Subject: Driverless delivery robots for our plants

Hello,

We run component factories on several sites and want a flat-deck mobile robot to bring parts to the lines in place of hand trucks. We would take about 300 a year. Our own fitters repair them, at our expense. Two of them with hand tools should have the battery out within half an hour.

It carries 600 kg at up to 2 m/s, usually on an 800 x 600 mm half pallet. The load's centre may lie 100 mm from the middle of the deck and 250 mm above it. The deck should be no higher than 300 mm. The whole machine must stay within 1100 x 700 x 1450 mm and turn on the spot in a 1300 mm aisle. Empty, it may weigh 130 kg, the limit of our workshop hoist.

Floors are dry sealed concrete, with ramps of 4% and bevelled door thresholds 25 mm high, which it can take at a run. Fully laden, it must stop from 2 m/s within 2 m, also down a ramp.

On quiet routes it should last 16 hours on a charge, with an hour and a half of driving, half of that laden, and waiting for the rest. Our chargers are 48 V. It should charge at a dock by itself, and by cable.

It finds its own way among people. Anyone at either end must be able to stop it by hand. With a flat battery one person must be able to push it, and still stop it. The operator's touch screen should hang on a VESA 75 pattern, like our others.

This is a middle-priced machine: price counts, but a stopped line costs us more. I understand you have machining, sheet metal, welding, moulding, casting, printing, coating and electronics assembly, in house or at regular suppliers.

Regards,
Head of internal logistics

---

**What the floor asks of the wheels**

My budget for the empty robot is 100 kg, but a tally of the pieces comes to about 117, so I size everything for 717 kg gross. With 2% rolling drag, a 4% ramp takes 717 x 9.81 x 0.06 = 422 N. Stopping from 2 m/s in 2 m is 1 m/s², and down the ramp that takes 717 + 717 x 9.81 x 0.02 = 858 N. Braking therefore sets the grip, not climbing.

The 1300 aisle settles the steering. One steered wheel and a fixed axle near the other end, 388 from the middle, would swing a far corner through a circle of about 1900. Two driven wheels at mid-length, steering by their difference in speed, turn the robot about its own middle. Its rounded corners then sweep 1175, bumpers included. Four casters carry the ends.

Six wheels on a rigid frame would leave the driven pair hanging in every dip. Springs over the drive wheels are the usual cure, but a spring can press no harder than the empty robot weighs. That is 1150 N, which at a friction of 0.7 grips with 800 N, less than the 858 N I need. So I link the wheels. On each side a rocker joins the drive wheel to the rear caster, and a lever from the front caster bears on that rocker over the axle. Pivots lie 260 from the axle and 128 from the caster swivels, so the drive wheels take 128 / 388, a third, of any load. Laden that is about 2320 N, and it grows with the payload.

A drive wheel can rise 30 and drop 17 against its casters. A 25 threshold asks for a rise of 25 with the drive wheel on it, and a drop of 12.5 with one caster on it. The pivots sit only 72 above the floor, so that braking takes little load off the drive wheels.

**Arms, pins and stops**

Rockers and levers are laser-cut S355, 15 and 12 thick, welded to turned bosses with bronze bushes. They swing on two 25 mm hardened pins that run through both frame rails. At rest each rocker loads its pin with 1.75 kN, on a line 109 outside the rail. That is 191 N m, or about 130 MPa at the flat where the pin is locked.

Polyurethane buffers end the travel. If the whole robot stands on its drive wheels, each carries 3.5 kN and the upper buffer takes 3.5 x 260 / 180 = 5.06 kN. Its lug alone would see 159 MPa at the root, and I count welded 6061 at only 105. Two gussets between the upper and lower lugs bring that to 58.

**Drive**

There is 87.5 mm between tyre and rail, and the arms need it too, so a geared motor beside the wheel has no room. I put a direct-drive servo motor inside a 203 mm wheel. 2 m/s is 188 rpm. The ramp asks 422 x 0.1015 / 2 = 21 N m of each wheel against 25 rated, and a start on it at 0.3 m/s² asks 32 against 60 peak. There is no gear to wear.

A spring-applied 60 N m brake sits in each hub. Together they give 2 x 60 / 0.1015 = 1180 N. The hub runs on two 6205 bearings on a fixed 42CrMo4 axle. Its weakest section, flattened and bored, sees 3.5 kN x 55 mm, about 150 MPa. Covers and rim are turned 6061. The axle is clamped by a cap and four M8, so a fitter changes a hub from below.

Casters are bought 127 mm twin-wheel units for 300 kg. Each carries 120 kg at rest, or 179 if the four carry everything.

**Frame and deck under 130 kg**

The frame is laser-cut 6061 plate, tabbed, slotted and welded: a 5 mm floor, 10 mm rails and cross members. I estimate it at 14 kg. In steel the same plates would add 27 kg and take the robot to 144. At 300 a year, cut plate that locates itself needs little tooling.

The deck is a 6 mm plate with 20 mm square ribs and a closed rim, about 16 kg. A plain plate of that weight would be 10 mm thick and a fifth as stiff lengthwise. Between the column and the rear stop post, 822 x 600 stays free for the half pallet.

The deck must come off for service. Screws from above would lie under the pallet in sockets that fill with dirt. Instead, four studs under the deck drop into posts, and cone-point set screws, reached through the scan slots, draw them down. The posts are bored after welding, with 0.5 of play all round the studs.

The hood is a 2 mm 5052 skirt with welded covers, kept 1.5 below the deck's ribs and rim so that it carries no load. The column is an extrusion with four screw ports. It carries two tube handles and a bracket tapped to VESA 75 for the screen.

**Seeing, stopping and power**

A lidar looks through a 34 mm slot at each end, and two depth cameras watch the floor ahead and what stands above the scan. One stop button stands on the column at 1300, the other at 1000 on a post at the deck's rear edge. Either one drops the brakes at once and ramps the drives down; 1.5 s later the contactor opens. A key frees the brakes for pushing, with a small reserve pack feeding the stop circuit, so both buttons still brake a robot with a flat battery.

In the rear panel the second button would be only 133 above the floor, and one would bend down to it in the path of a robot that backs up. Its post is a 35 mm tube, 4 thick, welded to a foot that two M8 screws hold through the deck's inner ribs. Someone who pulls at the button with 200 N puts 54 MPa on that weld. The post takes 44 of the 66 mm that the half pallet leaves free, so pallets must come on from the side.

Beside each drive wheel a triangle about 180 deep is hidden from both lidars, and a turning robot could catch someone's legs there. So a pressure-sensitive foam bumper, 40 deep, runs along each side of the skirt and round its corners, and a touch on it acts like a stop button. It switches within 8 mm and gives 20 more. The controller lets the robot turn at 10 degrees a second at most, which is 0.10 m/s at the corners. I allow 0.12 s until the brakes bite, and they then slow a laden corner at about 2.3 m/s², so it stops in about 15 mm. The release key takes the bumpers out of the circuit, so that a robot leaning on someone can be pushed away.

The battery is 48 V 20 Ah, 960 Wh. I estimate 315 W laden and 155 W empty at 1 m/s, and 32 W dozing. The quiet route takes 0.75 x 315 + 0.75 x 155 + 14.5 x 32 = 816 Wh.

Each hub's leads leave through the axle's 12 mm bore and run in a service loop to their drive, so the rocker can move. The leads of the column and of the rear stop button pass one keyed plug that mates as the deck is set down.

**Building and opening it**

Frame, arms, deck and hood are welded, then bored, reamed and tapped where position matters, and powder-coated. Hubs are built aside and clamped into the rockers. Levers go in from the front, pins through the rails, rockers on from the sides. Boards and battery follow, then hood with bumpers, deck with column and stop post, and head. For service, four set screws free the deck. The battery and the hatches over boards and fuses then lie open, and the robot still stands on its wheels. Casters unbolt from below.

**Check against the brief**

- Size: met, at 1065 x 680 x 1300 over bumpers and stop button, within 1100 x 700 x 1450. Deck: met, 250 high of 300 allowed, with 822 x 600 free for the half pallet. Turning: met, 1175 of 1300.
- Mass: met by estimate, 117 kg against 130, though 17 over my own budget. To be weighed.
- 600 kg and 2 m/s on a 4% ramp: met by calculation, 21 of 25 N m.
- Load position: it doesn't tip. In the hardest stop, at 1.8 m/s², the brief's load bears 100 + 428 x 1.8 / 9.81 = 179 off the middle, inside the pivots at 260. I allow 150 off the middle lengthwise, 100 sideways, and 300 above the deck. Strength is worked out for steady loads only: with the load 100 to one side, the 3.5 kN on a drive wheel become 4.8, the lug sees 79 MPa of its 105 and the axle 205. Fatigue and threshold shocks must be worked out before release.
- Stopping: brakes and drag give 1.1 m on the level and 1.4 m down the ramp, plus 0.24 m for the 0.12 s until they bite. To be tested. In the worst stop with the load on the centreline I estimate 1780 N left on the drive wheels, which grips with 1250 N against the brakes' 1180. That margin is thin, and a wet floor would use it up. With the load 100 to one side, the lighter drive wheel slides, and the ramp then takes about 1.7 m, or 1.9 with that delay. On an assumed friction this is too close to 2 m, so the drives must add braking on the heavier wheel, and the tread's grip must be measured.
- Thresholds: the travel is there; the climb is to be tested. From rest and laden, it takes a square edge of only about 4 mm, so unbevelled sills are out.
- 16 hours: not shown. On the quiet route 816 of 864 usable Wh leaves 6% on estimated draws, and only if it drives at 1 m/s and dozes while it waits. Standing awake takes about 65 W, and then it falls short. It needs a larger pack or lower draws. Hauling a quarter of the time, it lasts about 8.
- Charging at 48 V by cable: open. The port is dead until a charger answers, so the buyer must say whether the present chargers do, and at what end voltage. At a dock: the contacts are there, but the dock isn't drawn yet, and docking by itself is to be tested. VESA 75: met, four M4 on 75 x 75.
- Stop at either end: met, with a button at 1300 in front and at 1000 behind. Setting a pallet down from the side, with 22 to spare between column and post, is to be tested.
- Finding its way: to be tested. So is the stop within the bumpers' give, laden and at the full rate of turn. Between the corners the two ends have no bumper and rely on the lidars. Those are plain ones that act only through the computer, so a single fault could run a laden robot into someone. Before release, safety-rated scanners at both ends must act on the stop circuit. The model doesn't have them yet.
- Pushing by one person: about 140 N on the level when laden; to be tested. Up the ramp it is 422 N, too much for one person: it needs a tow point, or the buyer must be asked whether it may be unloaded first. The reserve pack holds the brakes off, and so keeps both buttons working, for only about half an hour: 25.6 Wh / 50 W.
- Battery out in half an hour: to be tested.
- Price: not costed. The two hubs with their own motors and brakes, and the safety-rated scanners, are where I expect it to be tight.

design.py (build123d, millimetres) builds the pieces and their assembly, and ends with product, the parts list, where each made piece names the folder of its shop programs. Its other words: bodies: what moves as one, the first standing still; joins: how the copies of a body hold; joints: a tree, each at 0 in the pose drawn; holds_by: the pair that keeps a setting, or hand, or load; stops: copies that meet at the end of a range; loops: pins that close a linkage; rolls: how it runs on the floor; cables: drawn only; order: each copy with the way it comes from, and how far; show: about six seconds of the product at work; along: threaded on before the wire is fixed; carries: the load of its use; yearly: how many are made in a year; spec: the ratings, loads, sizes and flows of such a product; drives: what moves each axis; tools: tool points with their payload. Part 1 of 4:

FILE: design.py
"""A flat-deck delivery robot for 600 kg, with two hub drives and four twin casters on linked rockers. The front is at -y."""

import math

from build123d import *


# ---------------------------------------------------------------- envelope, deck and hood
LENGTH, WIDTH, HEIGHT = 985, 600, 1300
SIDES = (1, -1)  # right (+x), then left
ENDS = (-1, 1)  # front, then rear
DECK_TOP, DECK_SKIN, DECK_R = 250, 6, 50
RIB, RIM_WALL, RIM_GAP = 20, 5, 0.4  # ribs and rim under the deck plate
DECK_LOW = DECK_TOP - DECK_SKIN - RIB
INNER_RIB_X, OUTER_RIB_X, POST_Y = 66, 185, 340
CROSS_RIB_Y = (-POST_Y, POST_Y, 430)  # they bring a load on the deck's corners to the posts
SKIRT_LOW, HOOD_TOP, SKIRT_R, SHEET = 45, 190, 80, 2
WELD_GAP = 1.5  # room for what welding pulls out of place
SKIRT_TOP = DECK_LOW - WELD_GAP  # a seam keeps the deck's load off the skirt
WAIST = 165  # the skirt rises to the deck from -WAIST to WAIST; the scan slots lie beyond
LIGHT_Z, LIGHT_H, LIGHT_RUN = 146, 13, 25  # a corner light runs LIGHT_RUN past each end of the corner
LIGHT_FLANGE, LIGHT_WALL, LIGHT_FOOT, LED_W = 25, 2, 28, 8
LIGHT_DRAFT, LIGHT_PLAY = 0.6, 0.4  # degrees of draft, and the gap round the lens
SCOOP_W, SCOOP_FLARE, SCOOP_H, SCOOP_TILT = 120, 10, 23, 35  # recess of the low camera
SCOOP_BACK = SCOOP_H * math.tan(math.radians(SCOOP_TILT))
SCOOP_STUDS = [(s * 84, -LENGTH / 2 + 13) for s in SIDES]
BADGE_W, BADGE_H, BADGE_T, BADGE_R, BADGE_Z = 64, 50, 1.5, 9, 120
RECESS_X, RECESS_Y, RECESS_LIP = 112, 468, 20  # recess of the service panel at the rear
PANEL_SCREWS = [(s * (RECESS_X - 12), z) for s in SIDES for z in (65, 170)]
PANEL_PARTS = {"power": (-48, 168), "socket": (-48, 133), "release": (48, 133)}
PANEL_HOLE = 22.3  # IEC 60947-5-1 hole for 22 mm switches
DOCK_X, DOCK_Z, DOCK_SCREW_X = 40, 82, 22  # docking contacts
INSULATOR, CONTACT, CONTACT_SINK, CONTACT_R = (62, 28, 18), (54, 20, 8), 5, 5
SLEEVE_D, SLEEVE_COLLAR, SLEEVE_AIR = 10, (14, 8), 4  # the sleeve behind a contact, and the air between its collar and the panel
SLEEVE_FLOAT = 0.1  # it is so much longer than the insulator is thick
LUG_T, LUG_REACH, WASHER_T = 0.8, 16, 0.5  # ring terminal and wave washer on that collar
TAB_X, TAB_Y, TAB_W, TAB_L = 284, -186, 30, 24  # tabs that steady the skirt's lower edge
HATCH_X, HATCH_Y, HATCH_LAP = 92, 300, (28, 12)  # openings over the two boards and the computer's sockets
BUMPER, BUMPER_END, BUMPER_LEAD_Y, BUMPER_PLUG = (40, 40), 200, -330, 8  # depth and height; the ends lie this far from the middle, and a dock reaches in between them
BUMPER_Z = SKIRT_LOW + BUMPER[1] / 2

# ---------------------------------------------------------------- frame
PLATE, FLOOR_T, PLAY = 10, 5, 0.2  # PLAY: tabs in their slots
FLOOR_TOP = SKIRT_LOW + FLOOR_T
RAIL_X, RAIL_TOP, RAIL_END, BAY_Y = 110, HOOD_TOP - SHEET, 400, 290
RAIL_IN, RAIL_OUT = RAIL_X - PLATE / 2, RAIL_X + PLATE / 2
PIVOT_Y, PIVOT_Z = 260, 72  # the two pins on which the frame stands, just over the floor
FLOOR_TABS, GUARD_TAB, TENON = (-PIVOT_Y, 0, PIVOT_Y), 380, 30
HAUNCH_Y, HAUNCH_Z = 350, (90, 145)  # the rail runs on under each end plate
TONGUE_X, TONGUE_Y = 72, (SHEET + WELD_GAP - LENGTH / 2, RECESS_Y - WELD_GAP)  # the floor runs on between the casters to the skirt and to the service panel
GUARD_T, GUARD_Y, BULKHEAD_Y, GUARD_TOP = 3, 277, 281, RAIL_TOP - WELD_GAP  # walls between the electrics and the casters
LIGHT_LEAD_Y, LEAD_NOTCH, TRIM = 442, (10, 11), (1.5, 3)  # a corner light's lead drops into a notch in each guard; wall and lip of the rubber that lines it
WING_X, WING_Y, WING_TOP, LEVER_GAP = 295, (-228, -142), (145, 166), (20, 75)  # a walled wing holds each servo drive; width and floor of the gap for the lever
BEAM_Y, BEAM_LOW, LAP_Z = WAIST - PLATE / 2, 150, 169
END_PLATE_Y, END_PLATE_LOW = (305, 412), 155
END_PLATE_TOP = END_PLATE_LOW + PLATE
LUG_W, LUG_ROOT = 40, 80
LUG_GUSSET_PITCH, LUG_GUSSET_Z = 40, (FLOOR_TOP + RAIL_TOP) / 2  # two gussets stand between each side's stop lugs
LUG_GUSSET_TOE, LUG_GUSSET_WAIST, SNIPE = (30, 8), (20, 23), 8  # toe and waist: how far from the rail, and from the lug; SNIPE clears the lug's own weld
# The posts' bores and the studs' threads are cut after welding, each four in one set-up from the connector's hole, to 0.1. A stud floats 0.05 on its screw and has 0.5 of play all round.
POST_D, POST_SPIGOT, POST_BORE, POST_CHAMFER = 32, (16, 5), (17, 38), 1
STUD_D, STUD_BORE, STUD_NECK, STUD_L, STUD_THREAD, LOCK_Z, LOCK_L = 16, 6.1, 11, 28, 14, 207, 10  # a deck stud, and the set screw that draws it down
DUCT_Y, DUCT_D, DUCT_WALL, DUCT_TOP = -392, 32, 2, 240
COUPLER_D, COUPLER_Z, COUPLER_NOSE, COUPLER_BARREL = 26, 205, (16, 15), 16  # the column's plug meets its socket in the duct
COUPLER_FLAT, COUPLER_PLAY = 9, 0.1  # a flat at +x on each barrel, in a D hole, clocks it to 1 degree
COUPLER_KEY, COUPLER_LEAD = (2.5, 1.2), 1  # width and height of the key on the plug's nose; its keyway flares by COUPLER_LEAD, and takes up 7 degrees
HOOD_SCREW_Y, STRAP_Y = (208, 340), 108
RAIL_GROMMET, GROMMET_AT = (32, 38), (-176, 79)  # bore and hole; y and z in the rail

# ---------------------------------------------------------------- running gear
WHEEL_D, TYRE_W, TRACK = 203, 55, 460
AXLE_Z = WHEEL_D / 2
CASTER_X, CASTER_Y, CASTER_D, CASTER_W, CASTER_TWIN, CASTER_TRAIL = 185, 388, 127, 30, 42, 30
CASTER_H, CASTER_PLATE, CASTER_CROWN = 155, (100, 115, 5), 2.5  # crowned treads swivel with little scrub
CASTER_HOLES = [(s * 35, e * 42.5) for s in SIDES for e in ENDS]  # standard caster plate, M10 on 70 x 85
# On each side a rocker joins the drive wheel to the rear caster, and a lever from the front caster bears on that rocker over the axle.
# The drive wheels take a third of any load. The pivots lie low, so that a newton of tyre force lightens those wheels by 0.35 N at worst.
ROCK_UP, ROCK_DOWN = 4.5, 2.5  # the drive wheel rises 30 and drops 17 against the casters
PIN_D, PIN_PLAY, PIN_FLAT, PIN_THREAD, PIN_SCREW_L = 25, 0.04, (12, 1), 20, 12
BUSH_D, BUSH_L, BUSH_FLANGE, END_FLOAT = 30, 25, (35, 2.5), 0.5  # flanged sintered bush of the light series
BOSS_D, BOSS_L, EYE = 40, 114, 27  # EYE: the radius of arm, lever and gusset round the boss
BOSS_X = RAIL_OUT + END_FLOAT + BUSH_FLANGE[1]
PIN_HALF = BOSS_X + BOSS_L + BUSH_FLANGE[1] + END_FLOAT
KEEPER_D, KEEPER_T = 36, 4
ARM_X, ARM_T, LEVER_X, LEVER_T = 157, 15, 142, 12
PAD_T, PAD_SKIM, PAD_WINDOW = 12, 1, (24, 52)  # the caster's seat is milled PAD_SKIM deep after welding
PAD_Z, PAD_TONGUE, PAD_LAP = CASTER_H - PAD_SKIM, (40, 90), 10  # width of the pad's tongue, its reach from the swivel, and its slot for the gusset
GUSSET_T, GUSSET_TOP, GUSSET_JAW, GUSSET_TIP = 12, (182, 170), 66, 46  # the lower jaw ends GUSSET_JAW before the swivel, the upper one GUSSET_TIP past it
FOLLOWER_D, FOLLOWER_W, FOLLOWER_STUD, FOLLOWER_Z = 22, 12, (10, 23), 150  # cam follower KR 22
FOLLOWER_SLOT, FOLLOWER_SLOT_Y = (48, 22.1), -4  # it rolls 14 forward and 7 back in the rocker's slot
SEAT_W, SEAT_L, SEAT_TOP, SEAT_GAP, CAP_T = 36, 70, 125, 0.5, 20
CAP_SCREWS = [(s * 9.5, e * 24) for s in SIDES for e in ENDS]
BUFFER_Y, BUFFER_D, BUFFER_H = 80, 25, 25  # one buffer over the arm and one under it

# ---------------------------------------------------------------- hub drive, along its own z (outward) from the middle of the tyre
RIM_D, RIM_BORE, RIM_W, RIM_SHOULDER, HUB_PCD, HUB_SCREWS = 176, 160, 64, 179, 168, 8
MAGNET_BORE, MAGNET_W, STATOR_D, STATOR_BORE, STACK = 146, 42, 145, 100, 40
SPIGOT_BORE, COVER_FLANGE = 150, 5
INNER_SPIGOT, OUTER_SPIGOT = MAGNET_W / 2, MAGNET_W / 2 + 0.5  # the magnet ring is pushed home against the inner cover
O_RING_D, O_RING_CORD, O_RING_Z, O_RING_GROOVE = 157, 2, 27, 2.8
BEARING_BORE, BEARING_D, BEARING_W, BEARING_SHOULDER = 25, 52, 15, 46  # ISO 15 bearing 6205, clearance C4
INNER_BEARING_Z, OUTER_BEARING_Z = -27, 28  # the faces toward the motor
SHIM_D, SHIM_T = 35, 0.5  # DIN 988 shim on the axle's shoulder, picked for an end float of 0.05 to 0.15
SEAL_D, SEAL_W, SEAL_Z = 42, 7, -52.5  # ISO 6194 lip seal 25 x 42 x 7
AXLE_END, AXLE_SHOULDER, AXLE_BORE, AXLE_FLATS = -95, OUTER_BEARING_Z - SHIM_T, 12, 21
COLLAR_D, COLLAR_Z, LEAD_Z = 38, (-23, -6), -14.5
STATOR_SEAT, STATOR_HUB, WEB_Z = 30, (44, 20), (2, 8)
JOURNAL_D = BEARING_BORE - 0.01  # the standing inner rings slide on (g6)
STEEL_SEAT_D, ALLOY_SEAT_D = BEARING_D - 0.02, BEARING_D - 0.04  # the turning outer rings: N7 in steel; P7 with retaining compound in aluminium, tight to 85 C
# The aluminium boss takes two thirds of that press, so the raceway closes by 0.015 of the 0.023 to 0.041 that C4 gives.
STATOR_JOURNAL_D = STATOR_SEAT + 0.04  # press fit s6, with a key
KEY, KEY_SINK, KEY_Z = (8, 7, 18), 4, 4  # DIN 6885 A key
BRAKE_D, BRAKE_NECK, BRAKE_BORE, BRAKE_PCD, BRAKE_SPACER = 140, 98, 70, 76, (128, 9)
BRAKE_Z, AIR_GAP, ARMATURE_T, COUNTER_T = (26.5, 42), 0.3, 6, 3  # back and face of the magnet body; armature and counter-plate squeeze the disc
DISC_D, DISC_T = 116, 5
DISC_Z = BRAKE_Z[1] + AIR_GAP + ARMATURE_T
BRAKE_HUB_D, BRAKE_HUB_FLATS, BRAKE_HUB_PILOT, BRAKE_HUB_PCD, BRAKE_HUB_THREAD = 68, 60, (24, 2.5), 46, 8.5
LID_Z, LID_T, CUP_D, COUNTERSINK_D = 57.5, 5, 158, 11.2  # the outer cover is a cup over the brake
ENCODER_D, ENCODER_BORE, ENCODER_T, READ_HEAD_R, READ_HEAD_ANGLE, READ_HEAD_EAR = 82, 62, 3, 36, 45, 11.5
FLAT_Z = ARM_X - TRACK / 2
PLUG_L, BRAKE_LEAD = 16, (34, -3.2)

# ---------------------------------------------------------------- column, handles and head
COLUMN_W, COLUMN_D, COLUMN_R, COLUMN_Y, COLUMN_TOP = 156, 76, 15, -412, 1100
COLUMN_WALL, PORT_Y, PORT_BLOCK, PORT_THREAD = 3, 26, 8, 25  # four screw ports in the extrusion
PORTS = [(s * INNER_RIB_X, e * PORT_Y) for s in SIDES for e in ENDS]
HANDLE_D, HANDLE_WALL, HANDLE_X, HANDLE_Z = 25, 2.5, 188, (838, 1048)
HANDLE_R = 25  # the tightest mandrel bend
HANDLE_COLLAR = (30, 4)
SPIGOT_D, SPIGOT_TIP, SPIGOT_OUT, SPIGOT_HOLE, HANDLE_SCREW_X = 20, 19.6, 34, 20.2, 98
SCREEN_W, SCREEN_H, SCREEN_R, SCREEN_LEAN, SCREEN_Y = 336, 206, 14, 12, -458
BEZEL_T, SCREEN_EDGE, WINDOW, WINDOW_UP = 3, 12, (296, 168), 4  # 13.3 inch, 16:9
FACE_CAMERA_UP = 96.5
SCREEN_DEPTH, SCREEN_TAPER, SHELL, DRAFT = 28, 20, 2.5, math.radians(1)
DISPLAY, GLASS_T = (305, 178, 5.5), 2
BEZEL_SCREWS, BEZEL_BOSS = [(s * 160, v) for s in SIDES for v in (-75, 0, 75)], 10
VESA = [(s * 37.5, -25 + e * 37.5) for s in SIDES for e in ENDS]  # VESA 75, M4
STOP_Y, STOP_H = -394, 22  # one stop button stands on the neck, where a standing person sees it over the screen; the other is on a post at the deck's rear edge
REAR_STOP_Y, REAR_STOP_TOP = 470, 1000 - STOP_H
STOP_TUBE, STOP_FOOT_H, STOP_CAP, STOP_CAP_SCREW = (27, 35), 20, (44, 28, 8), 18  # bore and diameter of the post; diameter and height of its cap, and how far the tube stops below the cap's top
STOP_LEAD, STOP_LEAD_HOLE = (-40, -425, DECK_LOW + 8), 8  # the rear button's lead runs through the middle ribs and comes up into the column here
NECK_SCREWS, NECK_FLANGE, NECK_TOP = [(s * 66, v) for s in SIDES for v in (-60, 55)], 20, HEIGHT - STOP_H
BRACKET_T, BRACKET_R, BRACKET_W, BRACKET_TOP = 4, 4, 94, 24
EAR_X, EAR_H, EAR_SCREWS = (18, 52), 24, [(s * 35, 16) for s in SIDES]  # the bracket's two ears take the foot of the neck
CABLE_WINDOW, CABLE_WINDOW_UP = (52, 38), -53
HEAD_BOARD, HEAD_BOARD_UP, HEAD_BOARD_BOSS = (120, 70), 15, 5
HEAD_BOARD_SCREWS = [(s * 55, e * 30) for s in SIDES for e in ENDS]
SPEAKER_D, SPEAKER_AT, ANTENNA_AT = 40, (112, -25), (108, 50)
LEAN = math.radians(SCREEN_LEAN)
SCREEN_Z = HEIGHT - SCREEN_H / 2 * math.cos(LEAN)
SCREEN = Plane((0, SCREEN_Y - COLUMN_Y, SCREEN_Z - COLUMN_TOP), (1, 0, 0), (0, -math.cos(LEAN), math.sin(LEAN)))  # the glass, from the column's top
BRACKET_HEEL = SCREEN_Y - COLUMN_Y + (SCREEN_DEPTH - (SCREEN_Z - COLUMN_TOP) * math.sin(LEAN)) / math.cos(LEAN)  # where the screen's back meets that level

# ---------------------------------------------------------------- sensors
LIDAR_Y, LIDAR_HEAD, LIDAR_TOP = 440, 46, 221
LIDAR_BODY, LIDAR_BODY_H, LIDAR_SEAT = 52, 22, 18  # its screws bear at LIDAR_SEAT
LIDAR_SCREWS = [(s * 21, e * 21) for s in SIDES for e in ENDS]
CAMERA_W, CAMERA_H = 76, 17
CAMERA_DEPTH, CAMERA_EAR, CAMERA_SCREW_X, CAMERA_PILOT = 10, 2, 44, (1.7, 6)
CAMERA_SOCKET_X = 34  # a USB-C plug, 12 wide, passes beside the lidar and its tongue
TILT = math.radians(SCOOP_TILT)
FACET = Plane((0, -LENGTH / 2, HOOD_TOP - SCOOP_H), (1, 0, 0), (0, -math.cos(TILT), math.sin(TILT)))
LOW_CAMERA = Plane(FACET.location * Pos(0, 14.5))
HIGH_CAMERA_AT, HIGH_CAMERA_TILT = (-99.5, -13.5), 23  # under the screen; with the screen's lean it sees the floor from the nose to 2.2 m ahead
HIGH_CAMERA = Plane(Pos(0, *HIGH_CAMERA_AT) * Rot(90 - HIGH_CAMERA_TILT, 0, 0))
HIGH_WINDOW, HIGH_WINDOW_Z, DRIVER_HOLE, DRIVER_HOLE_Z = (CAMERA_W + 1, CAMERA_H, 6), -14.8, 6.5, -12.6  # in the lower wall of the screen's back

# ---------------------------------------------------------------- electrics
BATTERY, TRAY_T, TRAY_H, TRAY_PLAY = (170, 290, 128), 3, 25, 0.8
TRAY_SCREWS = [(s * 60, e * 115) for s in SIDES for e in ENDS]
BATTERY_SOCKETS = {"main": (0, 1), "dock": (36, 1), "socket": (-48, 1), "switch": (-28, 1), "data": (-30, -1)}  # x, and the end
BATTERY_SOCKET_Z = 120  # leaves a finger's room between the plugs and the cross member
BATTERY_HANDLE = (16, 130, 37, 10)  # width, length, height and bar
STRAP_W, STRAP_T, FOAM_T, FOAM_FITTED, CUSHION_Y = 30, 5, 5, 3.5, 85
BATTERY_Z = FLOOR_TOP + TRAY_T + FOAM_FITTED
BOARD, BOARD_T, BOARD_R, BOARD_Y, STANDOFF_L = (170, 76), 1.6, 3, 208, 12  # the control board lies in front of the battery, the power board behind it
BOARD_HOLES = [(x, e * 33) for x in (-80, 0, 80) for e in ENDS]
BOARD_Z = SKIRT_LOW + STANDOFF_L
CONTROL_PLUGS = {"rear light left": (-66, 27), "supply": (-48, 27), "battery": (-30, 27), "power": (-15, 27), "release": (24, 27), "safety": (42, 27), "reserve": (55, 27),
                 "rear light right": (66, 27), "drive left": (-74, -3), "drive right": (74, -3),
                 "front light left": (-66, -27), "head": (-20, -27), "computer": (20, -27), "front light right": (66, -27),
                 "bumper left": (-50, -27), "bumper right": (50, -27)}
POWER_PLUGS = {"battery": (0, -20), "to contactor": (-16, 26), "from contactor": (16, 26), "drive left": (-66, -8), "drive right": (66, -8), "converter": (-56, 28),
               "control": (-64, -28), "coil": (-42, -28), "charge": (BATTERY_SOCKETS["dock"][0], -26), "dock": (68, -26)}
SOCKET_H = 6
# Cased units on the floor: size, places of the four M4 in the base, and each socket's face and place on it.
UNITS = {
    "computer": ((110, 150, 56), (45, 60), {name: ("rear", 21 * n, 46) for n, name in enumerate(("head", "front lidar", "control", "low camera", "rear lidar"), -2)}),
    "drive": ((105, 50, 62), (44, 17), {"supply": ("inner", 0, 20), "control": ("inner", 0, 37), "motor": ("top", -44, 0), "feedback": ("top", -20, 0), "resistor": ("top", 40, 0)}),
    "contactor": ((60, 44, 52), (23, 15), {"in": ("top", -16, -10), "out": ("top", 16, -10), "coil": ("top", -9, 12), "mirror": ("top", 16, 12)}),
    "reserve": ((60, 52, 56), (23, 19), {"out": ("top", 20, -16)}),
    "converter": ((100, 60, 32), (42, 22), {"in": ("top", -41, -19), "out": ("top", -41, 19)}),
    "relay": ((100, 45, 35), (42, 15), {"stop": ("top", -39, 0), "mirror": ("top", -18, 0), "control": ("top", 18, 0)}),
}
DRIVE_X = 212
UNIT_PLACES = {"computer": [Pos(0, -375, FLOOR_TOP)], "drive": [Pos(s * DRIVE_X, GROMMET_AT[0], FLOOR_TOP) * Rot(0, 0, 90 - s * 90) for s in SIDES],
               "contactor": [Pos(-33, 302, FLOOR_TOP)], "reserve": [Pos(33, 302, FLOOR_TOP)], "converter": [Pos(0, 361, FLOOR_TOP)], "relay": [Pos(0, 417, FLOOR_TOP)]}
GLANDS = {name: (DRIVE_X + UNITS["drive"][2][name][1], 152) for name in ("motor", "feedback")}  # x and z where the hub's cables enter the wing
GLAND_D, GLAND_PITCH, GLAND_L = 16, 1.5, 18
RESISTOR, RESISTOR_AT = (110, 80, 15), (222, 100)  # it lies on the wing's front wall, which cools it
RESISTOR_SCREWS = [(s * 47, e * 30) for s in SIDES for e in ENDS]

# ---------------------------------------------------------------- ISO metric threads: pitch, clearance hole and tap drill
PITCH = {3: 0.5, 4: 0.7, 5: 0.8, 6: 1, 8: 1.25, 10: 1.5}
CLEAR = {3: 3.4, 4: 4.5, 5: 5.5, 6: 6.6, 8: 9, 10: 11}
WIDE = {4: 5.5, 5: 6.6}  # clearance holes between bent or welded pieces
CORE = {3: 2.5, 4: 3.3, 5: 4.2, 6: 5, 8: 6.8, 10: 8.5}
RAIL_THREAD, RIM_THREAD, SEAT_THREAD, CLINCH_HOLE = 12, 10, 18, 5.4
EDGE = 0.5  # lead-in chamfer of turned pieces

UP = (Align.CENTER, Align.CENTER, Align.MIN)
DOWN = (Align.CENTER, Align.CENTER, Align.MAX)
FLIP = Rot(180, 0, 0)


# ================================================================ shared features
def outline(corners):
    """A sketch through corners (x, y) or (x, y, radius)."""
    with BuildSketch() as sketch:
        Polygon(*[c[:2] for c in corners], align=None)
        for x, y, radius in (c for c in corners if len(c) > 2):
            fillet(sketch.vertices().sort_by_distance((x, y, 0))[0], radius)
    return sketch.sketch


def mirrored(half):
    """The corners of a half and of its mirror image across x = 0."""
    return half + [(-c[0], *c[1:]) for c in reversed(half)]


def lathe(corners):
    """Revolves the section (radius, z) about z."""
    revolve(Plane.XZ * outline(corners), Axis.Z)


def holes(points, d, depth, face):
    """Holes that go into face."""
    with Locations(*[face.location * Pos(p) for p in points]):
        Cylinder(d / 2, depth, align=DOWN, mode=Mode.SUBTRACT)


def tapped(points, d, depth, face):
    """Blind threads that go into face, drilled three pitches deeper."""
    holes(points, d, depth, face)
    holes(points, CORE[d], depth + 3 * PITCH[d], face)


def circles(points, d):
    """Holes in the sketch at hand."""
    with Locations(*points):
        Circle(d / 2, mode=Mode.SUBTRACT)


def slots(points, w, h):
    """Slots for tabs of w x h in the sketch at hand."""
    with Locations(*points):
        Rectangle(w + PLAY, h + PLAY, mode=Mode.SUBTRACT)


def d_hole(y):
    """The hole for one half of the column's connector, in the sketch at hand."""
    with BuildSketch(mode=Mode.PRIVATE) as hole:
        Circle(PANEL_HOLE / 2)
        split(bisect_by=Plane.YZ.offset(COUPLER_FLAT + COUPLER_PLAY), keep=Keep.BOTTOM)
    add(Pos(0, y) * hole.sketch, mode=Mode.SUBTRACT)


def ring(pcd, count, start=0):
    return [(pcd / 2 * math.cos(a), pcd / 2 * math.sin(a)) for a in (math.radians(start + 360 * k / count) for k in range(count))]


def below(z):
    """The underside at z, seen from below."""
    return Plane((0, 0, z), (1, 0, 0), (0, 0, -1))


def unit_screws(name):
    x, y = UNITS[name][1]
    return [(s * x, e * y) for s in SIDES for e in ENDS]


def unit_socket(name, socket):
    """Where a socket stands on a unit's case, with z pointing out."""
    (w, l, h), _, sockets = UNITS[name]
    face, u, v = sockets[socket]
    return {"top": Pos(u, v, h), "rear": Pos(u, l / 2, v) * Rot(-90, 0, 0), "inner": Pos(-w / 2, u, v) * Rot(0, -90, 0)}[face]


def lidar_holes(end):
    return [(x, end * LIDAR_Y + y) for x, y in LIDAR_SCREWS]


FLOOR_SCREWS = [tuple((place * Pos(p)).position)[:2] for name in UNITS for place in UNIT_PLACES[name] for p in unit_screws(name)]
STANDOFFS = [(x, e * BOARD_Y + y) for e in ENDS for x, y in BOARD_HOLES]
RESISTOR_HOLES = [(RESISTOR_AT[0] + x, RESISTOR_AT[1] + z) for x, z in RESISTOR_SCREWS]
RAIL_SCREW_Y = [e * y for e in ENDS for y in (*HOOD_SCREW_Y, STRAP_Y)]
PIVOTS = [(e * PIVOT_Y, PIVOT_Z) for e in ENDS]
LUG_GUSSETS = [(BUFFER_Y + e * LUG_GUSSET_PITCH / 2, LUG_GUSSET_Z) for e in ENDS]
POSTS = [(s * INNER_RIB_X, e * POST_Y) for e in ENDS for s in SIDES]
HUB_HOLES, BRAKE_HOLES, BRAKE_HUB_HOLES = ring(HUB_PCD, HUB_SCREWS), ring(BRAKE_PCD, 3, 90), ring(BRAKE_HUB_PCD, 6)
READ_HEAD = Rot(0, 0, READ_HEAD_ANGLE) * Pos(READ_HEAD_R, 0, WEB_Z[0])
READ_HEAD_HOLES = [tuple((READ_HEAD * Pos(0, e * READ_HEAD_EAR)).position)[:2] for e in ENDS]


# ================================================================ frame: an aluminium weldment
def make_floor():
    with BuildPart() as floor:
        with BuildSketch():
            add(outline(mirrored([(TONGUE_X, TONGUE_Y[0]), (TONGUE_X, -BAY_Y, 3), (RAIL_OUT, -BAY_Y), (RAIL_OUT, WING_Y[0]), (WING_X, WING_Y[0]), (WING_X, WING_Y[1]),
                                  (RAIL_OUT, WING_Y[1]), (RAIL_OUT, BAY_Y), (TONGUE_X, BAY_Y, 3), (TONGUE_X, TONGUE_Y[1])])))
            slots([(s * RAIL_X, y) for s in SIDES for y in FLOOR_TABS], PLATE, TENON)
            slots([(s * (TONGUE_X - GUARD_T / 2), e * GUARD_TAB) for s in SIDES for e in ENDS], GUARD_T, TENON)
            circles(FLOOR_SCREWS, CLEAR[4])
            circles(TRAY_SCREWS, 4)
            circles([(s * TAB_X, TAB_Y) for s in SIDES], WIDE[5])
            circles(STANDOFFS, 4.2)
        extrude(amount=FLOOR_T)
    return floor.part


def make_rail():
    """Drawn flat: x runs to the rear, y up. It rests on top of the pivot pins, whose set screws come up through the outer tabs."""
    root = END_PLATE_Y[0] + PLATE
    top, bottom = (Plane((0, z, PLATE / 2), (1, 0, 0), (0, way, 0)) for z, way in ((RAIL_TOP, 1), (SKIRT_LOW, -1)))
    with BuildPart() as rail:
        with BuildSketch():
            add(outline(mirrored([(BAY_Y, FLOOR_TOP), (BAY_Y, HAUNCH_Z[0], 20), (HAUNCH_Y, HAUNCH_Z[1], 5), (HAUNCH_Y, END_PLATE_LOW - PLAY), (root, END_PLATE_LOW - PLAY),
                                  (root, END_PLATE_TOP), (RAIL_END, END_PLATE_TOP), (RAIL_END, RAIL_TOP, 5)])))
            with Locations(*[(y, FLOOR_TOP) for y in FLOOR_TABS]):
                Rectangle(TENON, 2 * FLOOR_T)
            with Locations(*[(e * BEAM_Y, RAIL_TOP) for e in ENDS]):  # half laps for the cross members
                Rectangle(PLATE + PLAY, 2 * (RAIL_TOP - LAP_Z), mode=Mode.SUBTRACT)
            with Locations((BUFFER_Y, RAIL_TOP), (BUFFER_Y, FLOOR_TOP + PLAY)):  # seats of the stop lugs
                Rectangle(LUG_W + PLAY, 2 * PLATE, mode=Mode.SUBTRACT)
            slots(LUG_GUSSETS, PLATE, TENON)
            circles([GROMMET_AT], RAIL_GROMMET[1])  # cables to the servo drive
            circles(PIVOTS, PIN_D)
        extrude(amount=PLATE)
        tapped([(y, 0) for y in RAIL_SCREW_Y], 5, RAIL_THREAD, top)
        holes([(y, 0) for y, _ in PIVOTS], 5, PIVOT_Z - SKIRT_LOW, bottom)
    return rail.part


def make_cross_member():
    """Outside the rails it is shallower, so that the arms swing under it."""
    inner, outer = RAIL_IN - PLAY / 2, WIDTH / 2 - SHEET - WELD_GAP
    with BuildPart() as member:
        with BuildSketch():
            add(outline(mirrored([(inner, BEAM_LOW), (inner, LAP_Z), (outer, LAP_Z), (outer, DECK_LOW)])))
            with Locations(*[(s * WIDTH / 2, DECK_LOW) for s in SIDES]):  # the deck rests on its ribs, clear of its rim
                RectangleRounded(4 * RIM_WALL, RIM_WALL, 2, mode=Mode.SUBTRACT)
        extrude(amount=PLATE)
    return member.part


def end_plate(end):
    """The sketch of the plate that slides into the rails' ends, with a tongue for the lidar."""
    tongue, (near, far) = LIDAR_BODY / 2, END_PLATE_Y
    with BuildSketch() as sketch:
        add(outline(mirrored([(RAIL_OUT, end * near), (RAIL_OUT, end * far, 6), (tongue, end * far, 3), (tongue, end * (LIDAR_Y + tongue), 4)])))
        slots([(s * RAIL_X, end * near) for s in SIDES], PLATE, 2 * PLATE - PLAY)
        circles([(s * INNER_RIB_X, end * POST_Y) for s in SIDES], POST_SPIGOT[0] + PLAY)
        circles(lidar_holes(end), 3)
    return sketch.sketch


def make_nose_plate():
    with BuildPart() as nose:
        with BuildSketch():
            add(end_plate(-1))
            d_hole(DUCT_Y)
        extrude(amount=PLATE)
    return nose.part


def make_tail_plate():
    with BuildPart() as tail:
        extrude(end_plate(1), PLATE)
    return tail.part


def make_stop_lug():
    """Holds a buffer at its origin; its tenon at +y lies in the rail, and its wide root is welded along it."""
    reach = ARM_X - RAIL_OUT
    with BuildPart() as lug:
        with BuildSketch():
            add(outline(mirrored([(LUG_W / 2, -15, 10), (LUG_ROOT / 2, reach - PLATE, 5), (LUG_ROOT / 2, reach), (LUG_W / 2, reach), (LUG_W / 2, reach + PLATE)])))
            circles([(0, 0)], 6)
        extrude(amount=PLATE)
    return lug.part


def make_lug_gusset():
    """Props both stop lugs beside their buffers, and is the rail's rib between them. Its tenon at -y lies in the rail; it fits either way up.

    Fillets of 5 on both sides join it to the rail and to the lugs, and run on round its toes.
    """
    end, (reach, toe), (waist, flare) = RAIL_TOP - PLATE - PLAY / 2 - LUG_GUSSET_Z, LUG_GUSSET_TOE, LUG_GUSSET_WAIST
    with BuildPart() as gusset:
        with BuildSketch() as flat:
            add(outline(mirrored([(TENON / 2, -PLATE), (TENON / 2, 0), (end - SNIPE, 0), (end, SNIPE), (end, reach), (end - toe, reach, 5), (end - flare, waist, 20)])))
            chamfer(flat.vertices().group_by(Axis.Y)[0], 1)
        extrude(amount=PLATE)
    return gusset.part


def guard(end):
    """Stands on the edge of the floor's tongue, from the bay to end. It is notched for the end plate and a light's lead, and in front for the camera bezel. Drawn flat like the rail."""
    near, far, low, tip = END_PLATE_Y[0] - WELD_GAP, END_PLATE_Y[1] + WELD_GAP, END_PLATE_LOW - WELD_GAP, TONGUE_Y[1]
    nose = [(end, low, 3), (tip, low, 1)] if end > tip else []
    with BuildPart() as wall:
        with BuildSketch():
            add(outline([(GUARD_Y, FLOOR_TOP), (end, FLOOR_TOP), *nose, (tip, GUARD_TOP, 3), (far, GUARD_TOP, 3), (far, low, 1), (near, low, 1), (near, GUARD_TOP, 3), (GUARD_Y, GUARD_TOP, 3)]))
            with Locations((LIGHT_LEAD_Y, GUARD_TOP)):
                SlotOverall(2 * LEAD_NOTCH[1], LEAD_NOTCH[0], rotation=90, mode=Mode.SUBTRACT)
            with Locations((GUARD_TAB, FLOOR_TOP)):
                Rectangle(TENON, 2 * FLOOR_T)
        extrude(amount=GUARD_T)
    return wall.part


def make_front_guard():
    return guard(-TONGUE_Y[0])


def make_rear_guard():
    return guard(TONGUE_Y[1])


def make_notch_trim():
    """Lines a guard's notch, with a lip on each face; its origin lies in the guard's top edge, y up."""
    (width, depth), (wall, lip) = LEAD_NOTCH, TRIM
    with BuildPart() as trim:
        for grow, half, mode in ((lip, GUARD_T / 2 + wall, Mode.ADD), (lip, GUARD_T / 2, Mode.SUBTRACT), (0, GUARD_T / 2, Mode.ADD), (-wall, GUARD_T, Mode.SUBTRACT)):
            with BuildSketch():
                SlotOverall(2 * (depth + grow), width + 2 * grow, rotation=90)
            extrude(amount=half, both=True, mode=mode)
        split(bisect_by=Plane.XZ)
    return trim.part


def make_bulkhead():
    """Closes the bay between a rail and a guard. Drawn flat, y up."""
    with BuildPart() as bulkhead:
        with BuildSketch():
            Rectangle(RAIL_IN - TONGUE_X - PLAY, GUARD_TOP - FLOOR_TOP, align=(Align.CENTER, Align.MIN))
        extrude(amount=GUARD_T)
    return bulkhead.part


def make_deck_post():
    """Its bore takes a deck stud; the set screw's thread looks along +y."""
    r, spigot, sunk, top = POST_D / 2, POST_SPIGOT[0] / 2, POST_SPIGOT[1], DECK_LOW - END_PLATE_TOP
    bore, floor = POST_BORE[0] / 2, top - POST_BORE[1]
    with BuildPart() as post:
        lathe([(0, -sunk), (spigot - EDGE, -sunk), (spigot, EDGE - sunk), (spigot, 0), (r, 0), (r, top), (bore + POST_CHAMFER, top), (bore, top - POST_CHAMFER), (bore, floor), (0, floor)])
        holes([(0, 0)], 8, r, Plane((0, r, LOCK_Z - END_PLATE_TOP), z_dir=(0, 1, 0)))
    return post.part


def make_cable_duct():
    with BuildPart() as duct:
        with BuildSketch():
            Circle(DUCT_D / 2)
            circles([(0, 0)], DUCT_D - 2 * DUCT_WALL)
        extrude(amount=DUCT_TOP - END_PLATE_TOP)
    return duct.part


def wall_across(top, points, d):
    """A wall across the floor's wing, with a gap for the lever. Drawn flat, y up."""
    near, far, low = LEVER_X - LEVER_GAP[0] / 2, LEVER_X + LEVER_GAP[0] / 2, LEVER_GAP[1]
    with BuildPart() as wall:
        with BuildSketch():
            add(outline([(RAIL_OUT, FLOOR_TOP), (WING_X, FLOOR_TOP), (WING_X, top, 5), (far, top, 3), (far, low, 3), (near, low, 3), (near, top - 20, 3), (RAIL_OUT, top - 20)]))
            circles(points, d)
        extrude(amount=FLOOR_T)
    return wall.part


def make_cable_bracket():
    """Between the tyre and the servo drive; holds the glands of a hub's two cables."""
    return wall_across(WING_TOP[1], GLANDS.values(), GLAND_D)


def make_wing_wall():
    """Between the front caster and the servo drive; holds the braking resistor."""
    return wall_across(WING_TOP[0], RESISTOR_HOLES, CLEAR[4])


# ================================================================ deck
def make_deck_plate():
    with BuildPart() as deck:
        with BuildSketch():
            RectangleRounded(WIDTH, LENGTH, DECK_R)
            circles([(x, COLUMN_Y + y) for x, y in PORTS], CLEAR[8])  # under the column
            circles([(s * INNER_RIB_X, REAR_STOP_Y) for s in SIDES], CLEAR[8])  # under the rear stop's foot
            circles([(0, REAR_STOP_Y), STOP_LEAD[:2]], STOP_LEAD_HOLE)
            d_hole(DUCT_Y)
        extrude(amount=DECK_SKIN)
    return deck.part


def make_deck_rim():
    """A flat bar bent all round. Its ends are butt-welded between the cross members on the right, where it carries least; RIM_GAP is that weld's root."""
    with BuildPart() as rim:
        with BuildSketch():
            RectangleRounded(WIDTH, LENGTH, DECK_R)
            RectangleRounded(WIDTH - 2 * RIM_WALL, LENGTH - 2 * RIM_WALL, DECK_R - RIM_WALL, mode=Mode.SUBTRACT)
            with Locations((WIDTH / 2, 0)):
                Rectangle(4 * RIM_WALL, RIM_GAP, mode=Mode.SUBTRACT)
        extrude(amount=RIB)
    return rim.part


RIB_L = LENGTH - 2 * (RIM_WALL + WELD_GAP)
CROSS_RIB_PITCH = OUTER_RIB_X - INNER_RIB_X
CROSS_RIB_L, MIDDLE_RIB_L = CROSS_RIB_PITCH - RIB - PLAY, 2 * INNER_RIB_X - RIB - PLAY
LOCK_TIP = POST_D / 2 - LOCK_L  # the set screw's point lies this far from the stud's axis


def make_inner_rib():
    with BuildPart() as rib:
        Box(RIB, RIB_L, RIB, align=UP)
        tapped([(0, e * POST_Y) for e in ENDS], 6, STUD_THREAD, below(0))
        holes([(0, REAR_STOP_Y), *[(0, COLUMN_Y + e * PORT_Y) for e in ENDS]], CLEAR[8], RIB, Plane.XY.offset(RIB))
    return rib.part


def bar(length):
    """Square bar along y."""
    with BuildPart() as rib:
        Box(RIB, length, RIB, align=UP)
    return rib.part


def make_outer_rib():
    return bar(RIB_L)


def make_cross_rib():
    return bar(CROSS_RIB_L)


def make_middle_rib():
    """Two holes let the rear stop button's lead through"""
    with BuildPart() as rib:
        add(bar(MIDDLE_RIB_L))
        holes([(y, STOP_LEAD[2] - DECK_LOW) for y in (0, -STOP_LEAD[0])], STOP_LEAD_HOLE, RIB, Plane.YZ.offset(RIB / 2))
    return rib.part


def make_deck_stud():
    """Hangs under the deck's rib from z = 0. The point of a set screw bears on the lower flank of its neck and draws the deck onto the post"""
    bore, r, neck = STUD_BORE / 2, STUD_D / 2, STUD_NECK / 2
    flank = LOCK_Z - DECK_LOW - 1 + LOCK_TIP - neck
    with BuildPart() as stud:
        lathe([(bore, 0), (r, 0), (r, flank + 4 + r - neck), (neck, flank + 4), (neck, flank), (r, flank - r + neck), (r, 2 - STUD_L), (r - 2, -STUD_L), (bore, -STUD_L)])
    return stud.part


# ================================================================ hood
CORNER_X, CORNER_Y = WIDTH / 2 - SKIRT_R, LENGTH / 2 - SKIRT_R


def make_skirt():
    """One sheet all round, with four rolled corners; its ends step in to carry the service panel."""
    x, y, t, lip = WIDTH / 2, LENGTH / 2, SHEET, RECESS_X - RECESS_LIP
    outside = [(x, -y, SKIRT_R), (x, y, SKIRT_R), (RECESS_X, y, 2 * t), (RECESS_X, RECESS_Y, t), (lip, RECESS_Y)]
    inside = [(lip, RECESS_Y - t), (RECESS_X + t, RECESS_Y - t, 2 * t), (RECESS_X + t, y - t, t), (x - t, y - t, SKIRT_R - t), (x - t, t - y, SKIRT_R - t)]
    left = mirrored(inside)[len(inside):] + mirrored(outside)[len(outside):]
    run = LIGHT_RUN - LIGHT_H / 2
    with BuildPart() as skirt:
        extrude(Plane.XY.offset(SKIRT_LOW) * outline(outside + inside + left), SKIRT_TOP - SKIRT_LOW)
        for e in ENDS:  # scan slots
            with Locations((0, e * (WAIST + y / 2), HOOD_TOP)):
                Box(WIDTH, y, DECK_LOW - HOOD_TOP, align=UP, mode=Mode.SUBTRACT)
        for s in SIDES:  # light slots with round ends
            for e in ENDS:
                with Locations((s * (CORNER_X - run + SKIRT_R), e * (CORNER_Y - run + SKIRT_R), LIGHT_Z)):
                    Box(2 * SKIRT_R, 2 * SKIRT_R, LIGHT_H, mode=Mode.SUBTRACT)
                holes([(0, 0)], LIGHT_H, 2 * t, Plane((s * x, e * (CORNER_Y - run), LIGHT_Z), z_dir=(s, 0, 0)))
                holes([(0, 0)], LIGHT_H, 2 * t, Plane((s * (CORNER_X - run), e * y, LIGHT_Z), z_dir=(0, e, 0)))
        notch = outline(mirrored([(SCOOP_W / 2, HOOD_TOP - SCOOP_H), (SCOOP_W / 2 + SCOOP_FLARE, HOOD_TOP)]))
        extrude(Plane.XZ.offset(y) * notch, -t, mode=Mode.SUBTRACT)
        holes([(0, 0)], BUMPER_PLUG + PLAY, WIDTH, Plane((x, BUMPER_LEAD_Y, BUMPER_Z), z_dir=(1, 0, 0)))  # through both sides
        holes(PANEL_SCREWS, CLINCH_HOLE, t, Plane.XZ.offset(t - RECESS_Y))
    return skirt.part


def cover(end, edge):
    """The sketch of a scan slot's floor; edge: its corners between the skirt's two round corners."""
    inset = SHEET + PLAY / 2
    with BuildSketch() as sketch:
        add(outline(mirrored([(HATCH_X, end * HATCH_Y, 8), (HATCH_X, end * (WAIST + WELD_GAP), 3), (WIDTH / 2 - inset, end * (WAIST + WELD_GAP)),
                              (WIDTH / 2 - inset, end * (LENGTH / 2 - inset), SKIRT_R - inset), *edge])))
        circles([(0, end * LIDAR_Y)], LIDAR_HEAD + 2)
        circles([(s * INNER_RIB_X, end * POST_Y) for s in SIDES], POST_D + 2 * WELD_GAP)
        circles([(s * RAIL_X, end * y) for s in SIDES for y in HOOD_SCREW_Y], WIDE[5])
    return sketch.sketch


def make_front_cover():
    front = -LENGTH / 2 + SHEET + PLAY / 2
    with BuildPart() as lid:
        with BuildSketch():
            add(cover(-1, [(SCOOP_W / 2 + SCOOP_FLARE, front), (SCOOP_W / 2, SCOOP_BACK - LENGTH / 2)]))
            circles([(0, DUCT_Y)], DUCT_D + 2 * WELD_GAP)
            circles(SCOOP_STUDS, 3)
        extrude(amount=SHEET)
    return lid.part


def make_rear_cover():
    inset = SHEET + PLAY / 2
    with BuildPart() as lid:
        extrude(cover(1, [(RECESS_X + inset, LENGTH / 2 - inset, SHEET), (RECESS_X + inset, RECESS_Y - inset, 2 * SHEET)]), SHEET)
    return lid.part


def make_hatch():
    """Lies over a board and its fuses, under two of the hood's screws; drawn for the rear"""
    x = HATCH_X + HATCH_LAP[0]
    with BuildPart() as hatch:
        with BuildSketch():
            add(outline(mirrored([(x, WAIST + WELD_GAP, 3), (x, HATCH_Y + HATCH_LAP[1], 8)])))
            circles([(s * RAIL_X, HOOD_SCREW_Y[0]) for s in SIDES], WIDE[5])
        extrude(amount=SHEET)
    return hatch.part


def make_skirt_tab():
    """Takes a screw at its origin; +x meets the skirt"""
    out = WIDTH / 2 - SHEET - TAB_X
    with BuildPart() as tab:
        with BuildSketch():
            add(outline([(out - TAB_L, -TAB_W / 2, 6), (out, -TAB_W / 2), (out, TAB_W / 2), (out - TAB_L, TAB_W / 2, 6)]))
            circles([(0, 0)], 5)
        extrude(amount=FLOOR_T)
    return tab.part


LIGHT_HALF = (SKIRT_R - SHEET + LIGHT_RUN) / math.sqrt(2) - LIGHT_PLAY  # half the lens's width, across the corner's diagonal


def corner_wedge(radius):
    """The sketch of all that lies inside a corner of that radius, whose diagonal is +y."""
    tip = radius * math.sqrt(2)
    return outline([(-tip, 0), (tip, 0), (0, tip, radius)])


def corner_band(inner, outer, window, draft=0):
    """What lies between two radii of a corner and is seen through window along the diagonal; draft narrows it outward."""
    with BuildPart() as band:
        extrude(corner_wedge(outer), LIGHT_FLANGE, both=True)
        extrude(corner_wedge(inner), LIGHT_FLANGE, both=True, mode=Mode.SUBTRACT)
        extrude(Plane((0, LIGHT_FOOT, 0), (1, 0, 0), (0, 1, 0)) * window, SKIRT_R, taper=draft, mode=Mode.INTERSECT)
    return band.part


def make_corner_light():
    """A lens that fills the slot, on a flange behind the skirt, with a channel for the LED strip."""
    back = SKIRT_R - SHEET
    with BuildSketch() as lens:
        SlotOverall(2 * LIGHT_HALF, LIGHT_H - 2 * LIGHT_PLAY)
    with BuildSketch() as flange:
        RectangleRounded(2 * LIGHT_HALF + 8, LIGHT_FLANGE, 4)
    with BuildSketch() as channel:
        SlotOverall(2 * (LIGHT_HALF - LIGHT_WALL), LED_W + 1.5)
    with BuildPart() as light:
        add(corner_band(back - LIGHT_WALL, back, flange.sketch, -LIGHT_DRAFT))
        add(corner_band(back - 2 * LIGHT_WALL, back, channel.sketch, LIGHT_DRAFT), mode=Mode.SUBTRACT)
        add(corner_band(back, SKIRT_R, lens.sketch, LIGHT_DRAFT))
    return light.part


def make_led_strip():
    with BuildSketch() as window:
        Rectangle(2 * LIGHT_HALF - 14, LED_W)
    return corner_band(SKIRT_R - SHEET - 1.5, SKIRT_R - SHEET, window.sketch)


def make_camera_bezel():
    """Lies behind the skirt and under the front cover, and shows the scoop; built in place."""
    front, low = SHEET - LENGTH / 2, HOOD_TOP - SCOOP_H
    with BuildPart() as bezel:
        extrude(Plane.YZ * outline([(front, low - 5), (front + 22, low - 5), (front + 22, RAIL_TOP), (front, RAIL_TOP)]), SCOOP_W / 2 + SCOOP_FLARE + 5, both=True)
        split(bisect_by=FACET.offset(-CAMERA_DEPTH))
        with Locations((0, front + 11, RAIL_TOP)):  # ears for the studs
            Box(2 * SCOOP_STUDS[0][0] + 14, 22, 3, align=DOWN)
        rim, root, inner = (SCOOP_W / 2 + SCOOP_FLARE, -LENGTH / 2, HOOD_TOP), (SCOOP_W / 2, -LENGTH / 2, low), (SCOOP_W / 2, SCOOP_BACK - LENGTH / 2, HOOD_TOP)
        loft([Face(Wire.make_polygon([(s * x, y, z) for x, y, z in (rim, root, inner)])) for s in SIDES], ruled=True, mode=Mode.SUBTRACT)
        with BuildSketch(LOW_CAMERA):
            SlotOverall(CAMERA_W + 0.6, CAMERA_H + 0.6)
        extrude(amount=-2 * CAMERA_DEPTH, mode=Mode.SUBTRACT)
        holes([(s * CAMERA_SCREW_X, 0) for s in SIDES], *CAMERA_PILOT, Plane(LOW_CAMERA.location * Pos(0, 0, -CAMERA_DEPTH) * FLIP))
        holes(SCOOP_STUDS, CLEAR[3], 3, Plane.XY.offset(RAIL_TOP))
    return bezel.part

def make_badge():
    with BuildPart() as badge:
        with BuildSketch():
            RectangleRounded(BADGE_W, BADGE_H, BADGE_R)
        extrude(amount=BADGE_T)
    return badge.part


def make_bumper():
    """Formed to the skirt's right side and both its corners; turned over, it fits the left. Its lead leaves through the plug on its back"""
    out, height = BUMPER
    with BuildPart() as bumper:
        with BuildSketch():
            RectangleRounded(WIDTH + 2 * out, LENGTH + 2 * out, SKIRT_R + out)
            RectangleRounded(WIDTH, LENGTH, SKIRT_R, mode=Mode.SUBTRACT)
            with Locations((BUMPER_END, 0)):
                Rectangle(WIDTH, 2 * LENGTH, align=(Align.MIN, Align.CENTER), mode=Mode.INTERSECT)
        extrude(amount=height / 2, both=True)
        with Locations(Pos(WIDTH / 2, BUMPER_LEAD_Y, 0) * Rot(0, -90, 0)):
            Cylinder(BUMPER_PLUG / 2, 2 * SHEET, align=UP)
    return bumper.part


def make_service_panel():
    """Drawn flat, y up"""
    with BuildPart() as panel:
        with BuildSketch():
            with Locations((0, (SKIRT_LOW + HOOD_TOP) / 2)):
                RectangleRounded(2 * RECESS_X - 5, HOOD_TOP - SKIRT_LOW, 3)
            circles(PANEL_SCREWS + [(s * DOCK_X + e * DOCK_SCREW_X, DOCK_Z) for s in SIDES for e in ENDS], CLEAR[4])
            circles(PANEL_PARTS.values(), PANEL_HOLE)
            circles([(s * DOCK_X, DOCK_Z) for s in SIDES], SLEEVE_COLLAR[0] + 2 * SLEEVE_AIR)
        extrude(amount=SHEET)
    return panel.part


def make_contact_insulator():
    with BuildPart() as block:
        with BuildSketch():
            RectangleRounded(*INSULATOR[:2], CONTACT_R)
            circles([(0, 0)], SLEEVE_D + PLAY)
            circles([(e * DOCK_SCREW_X, 0) for e in ENDS], 4)
        extrude(amount=INSULATOR[2])
        with BuildSketch(Plane.XY.offset(INSULATOR[2])):
            RectangleRounded(CONTACT[0] + 2 * PLAY, CONTACT[1] + 2 * PLAY, CONTACT_R)
        extrude(amount=-CONTACT_SINK, mode=Mode.SUBTRACT)
    return block.part


def make_docking_contact():
    with BuildPart() as contact:
        with BuildSketch():
            RectangleRounded(*CONTACT[:2], CONTACT_R)
            circles([(0, 0)], 5)
        extrude(amount=CONTACT[2])
    return contact.part


def make_contact_sleeve():
    """Runs through the insulator, so that the screw squeezes only metal: terminal, sleeve and contact. Its collar stands inside the panel"""
    bore, (d, h), tip = CLEAR[5] / 2, SLEEVE_COLLAR, INSULATOR[2] - CONTACT_SINK + SLEEVE_FLOAT
    with BuildPart() as sleeve:
        lathe([(bore, -h), (d / 2, -h), (d / 2, 0), (SLEEVE_D / 2, 0), (SLEEVE_D / 2, tip - EDGE), (SLEEVE_D / 2 - EDGE, tip), (bore, tip)])
    return sleeve.part


def make_ring_terminal():
    """Its crimp barrel lies along -y."""
    with BuildPart() as lug:
        with BuildSketch():
            Circle(5)
            Rectangle(4, LUG_REACH, align=(Align.CENTER, Align.MAX))
            circles([(0, 0)], 5.3)
        extrude(amount=LUG_T)
        with Locations(Pos(0, -LUG_REACH, 2.5) * Rot(-90, 0, 0)):
            Cylinder(2.5, LUG_REACH / 2, align=UP)
    return lug.part


# ================================================================ rockers and levers: steel weldments
SEAT_LOW = AXLE_Z - AXLE_FLATS / 2 + SEAT_GAP


def land(face, angle):
    """Height of the arm's land that meets the far edge of a buffer's face when the arm has risen by angle."""
    a = math.radians(angle)
    return round(PIVOT_Z + (face - PIVOT_Z) * math.cos(a) - (PIVOT_Y - BUFFER_Y + BUFFER_D / 2) * math.sin(a), 1)


def eye(y):
    """The ring through which a pivot boss passes, in the sketch at hand; it is fillet-welded all round."""
    with Locations((y, PIVOT_Z)):
        Circle(EYE)
    circles([(y, PIVOT_Z)], BOSS_D + PLAY)


def make_rocker_arm():
    """Drawn flat like the rail. It stands on the axle seat, takes the lever's follower in a slot above it, and runs down to the boss."""
    upper, lower = land(RAIL_TOP - PLATE - BUFFER_H, ROCK_UP), land(FLOOR_TOP + PLATE + BUFFER_H, -ROCK_DOWN)
    nose, brow = (FOLLOWER_SLOT_Y + e * (FOLLOWER_SLOT[0] / 2 + 10) for e in ENDS)
    crest, knee, heel = FOLLOWER_Z + FOLLOWER_D, BUFFER_Y + BUFFER_D, PIVOT_Y - 15
    with BuildPart() as arm:
        with BuildSketch():
            add(outline([(SEAT_L / 2, lower), (knee, lower, 40), (heel, PIVOT_Z - EYE, 60), (PIVOT_Y, PIVOT_Z - EYE), (PIVOT_Y, PIVOT_Z + EYE), (heel, PIVOT_Z + EYE, 60), (knee, upper, 40),
                         (BUFFER_Y - BUFFER_D, upper, 8), (brow, crest, 20), (nose, crest, 20), (nose, SEAT_TOP), (SEAT_L / 2, SEAT_TOP)]))
            eye(PIVOT_Y)
            with Locations((FOLLOWER_SLOT_Y, FOLLOWER_Z)):
                SlotOverall(*FOLLOWER_SLOT, mode=Mode.SUBTRACT)
        extrude(amount=ARM_T)
    return arm.part


def make_front_lever():
    """Drawn flat like the rail. It rises from the boss over the drive's cables, passes under the cross member and carries the follower at its tip."""
    tip, front, rear, belly = 16, -PIVOT_Y - EYE, EYE - PIVOT_Y, GROMMET_AT[1] + 22
    with BuildPart() as lever:
        with BuildSketch():
            add(outline([(front, PIVOT_Z), (rear, PIVOT_Z), (rear, belly, 25), (-SEAT_L / 2 - 10, FOLLOWER_Z - tip, 60), (tip, FOLLOWER_Z - tip, 12), (tip, FOLLOWER_Z + tip, 12),
                         (-BEAM_Y, FOLLOWER_Z, 60), (front, FOLLOWER_Z - 8, 70)]))
            eye(-PIVOT_Y)
            circles([(0, FOLLOWER_Z)], FOLLOWER_STUD[0])
        extrude(amount=LEVER_T)
    return lever.part


def make_cam_follower():
    """Its stud lies along -z. The roller makes a third of a turn at most, and is drawn as one with it"""
    stud, length, r = FOLLOWER_STUD[0] / 2, FOLLOWER_STUD[1], FOLLOWER_D / 2
    with BuildPart() as follower:
        lathe([(0, -length), (stud - EDGE, -length), (stud, EDGE - length), (stud, 0), (r - 2.5, 0), (r - 2.5, 1), (r - EDGE, 1), (r, 1 + EDGE), (r, FOLLOWER_W + EDGE), (r - EDGE, FOLLOWER_W + 1), (0, FOLLOWER_W + 1)])
        with BuildSketch(Plane.XY.offset(FOLLOWER_W + 1)):
            RegularPolygon(2.5, 6, major_radius=False)
        extrude(amount=-5, mode=Mode.SUBTRACT)
    return follower.part


def make_pivot_boss():
    bore, r = BUSH_D / 2, BOSS_D / 2
    with BuildPart() as boss:
        lathe([(bore + EDGE, 0), (r - EDGE, 0), (r, EDGE), (r, BOSS_L - EDGE), (r - EDGE, BOSS_L), (bore + EDGE, BOSS_L), (bore, BOSS_L - EDGE), (bore, EDGE)])
    return boss.part


def make_caster_gusset():
    """Drawn flat like the rail, for the rear. It rises from the boss round the caster's swing, grips the pad's tongue between two jaws, and runs on over the pad as its rib.

    Fillets of 5 on both sides join it to the boss and to the pad, above and below.
    """
    inner, outer, shoulder, (high, low) = PIVOT_Y - EYE, PIVOT_Y + EYE, PIVOT_Z + 18, GUSSET_TOP
    jaw, throat, tip = CASTER_Y - GUSSET_JAW, CASTER_Y - PAD_TONGUE[1] + PAD_LAP - PLAY, CASTER_Y + GUSSET_TIP
    under, over = PAD_Z - PLAY / 2, PAD_Z + PAD_T + PLAY / 2
    with BuildPart() as gusset:
        with BuildSketch():
            add(outline([(inner, PIVOT_Z), (outer, PIVOT_Z), (outer, shoulder, 40), (jaw, under - 14, 10), (jaw, under), (throat, under), (throat, over), (tip, over), (tip, low, 3),
                         (jaw + 12, high, 60), (outer - 8, high, 35), (inner, shoulder, 60)]))
            eye(PIVOT_Y)
        extrude(amount=GUSSET_T)
    return gusset.part


PAD_SEAT = CASTER_PLATE[1] / 2 + 1.5  # the milled seat begins this far before the swivel


def make_caster_pad():
    """About the caster's swivel. The slot in its tongue, at -y, straddles the gusset."""
    half, end, (width, reach) = CASTER_PLATE[0] / 2, CASTER_PLATE[1] / 2, PAD_TONGUE
    with BuildPart() as pad:
        with BuildSketch():
            add(outline(mirrored([(width / 2, -reach, 5), (half, -end, 15), (half, end, 8)])))
            slots([(0, -reach)], GUSSET_T, 2 * PAD_LAP - PLAY)
            circles(CASTER_HOLES, 10)
            with Locations(*[(s * half / 2, 0) for s in SIDES]):
                SlotOverall(PAD_WINDOW[1], PAD_WINDOW[0], rotation=90, mode=Mode.SUBTRACT)
        extrude(amount=PAD_T)
        Box(2 * half, 2 * PAD_SEAT, PAD_SKIM, align=UP, mode=Mode.SUBTRACT)
    return pad.part


CHANNEL_W, CHANNEL_H = BEARING_BORE + 0.1, AXLE_FLATS - SEAT_GAP


def make_axle_seat():
    """The channel takes the axle; it is shallower than the flats, so that the cap squeezes them."""
    with BuildPart() as seat:
        Box(SEAT_W, SEAT_L, SEAT_TOP - SEAT_LOW, align=UP)
        Box(SEAT_W, CHANNEL_W, CHANNEL_H, align=UP, mode=Mode.SUBTRACT)
        chamfer([e for e in seat.edges().filter_by(Axis.X).group_by(Axis.Z)[0] if abs(e.center().Y) < CHANNEL_W], EDGE)
        tapped(CAP_SCREWS, 8, SEAT_THREAD, below(0))
    return seat.part


def make_axle_cap():
    with BuildPart() as cap:
        with BuildSketch():
            RectangleRounded(SEAT_W, SEAT_L, 4)
            circles(CAP_SCREWS, CLEAR[8])
        extrude(amount=CAP_T)
    return cap.part


def make_pivot_pin():
    """Runs through both rails. Their set screws bear on the two flats underneath, at -y, and lift the whole round against the crowns of the bores."""
    r, (length, depth) = (PIN_D - PIN_PLAY) / 2, PIN_FLAT
    with BuildPart() as pin:
        lathe([(0, -PIN_HALF), (r - 1, -PIN_HALF), (r, 1 - PIN_HALF), (r, PIN_HALF - 1), (r - 1, PIN_HALF), (0, PIN_HALF)])
        with BuildSketch(Plane.YZ):
            with Locations(*[(-PIN_D / 2 - depth, s * RAIL_X) for s in SIDES]):
                RectangleRounded(4 * depth, length, depth)
        extrude(amount=r, both=True, mode=Mode.SUBTRACT)
        for face in (Plane.XY.offset(PIN_HALF), below(-PIN_HALF)):
            tapped([(0, 0)], 8, PIN_THREAD, face)
    return pin.part


def make_keeper():
    """Screwed to the end of a pivot pin; holds a boss on it."""
    return tube(CLEAR[8], KEEPER_D, KEEPER_T)
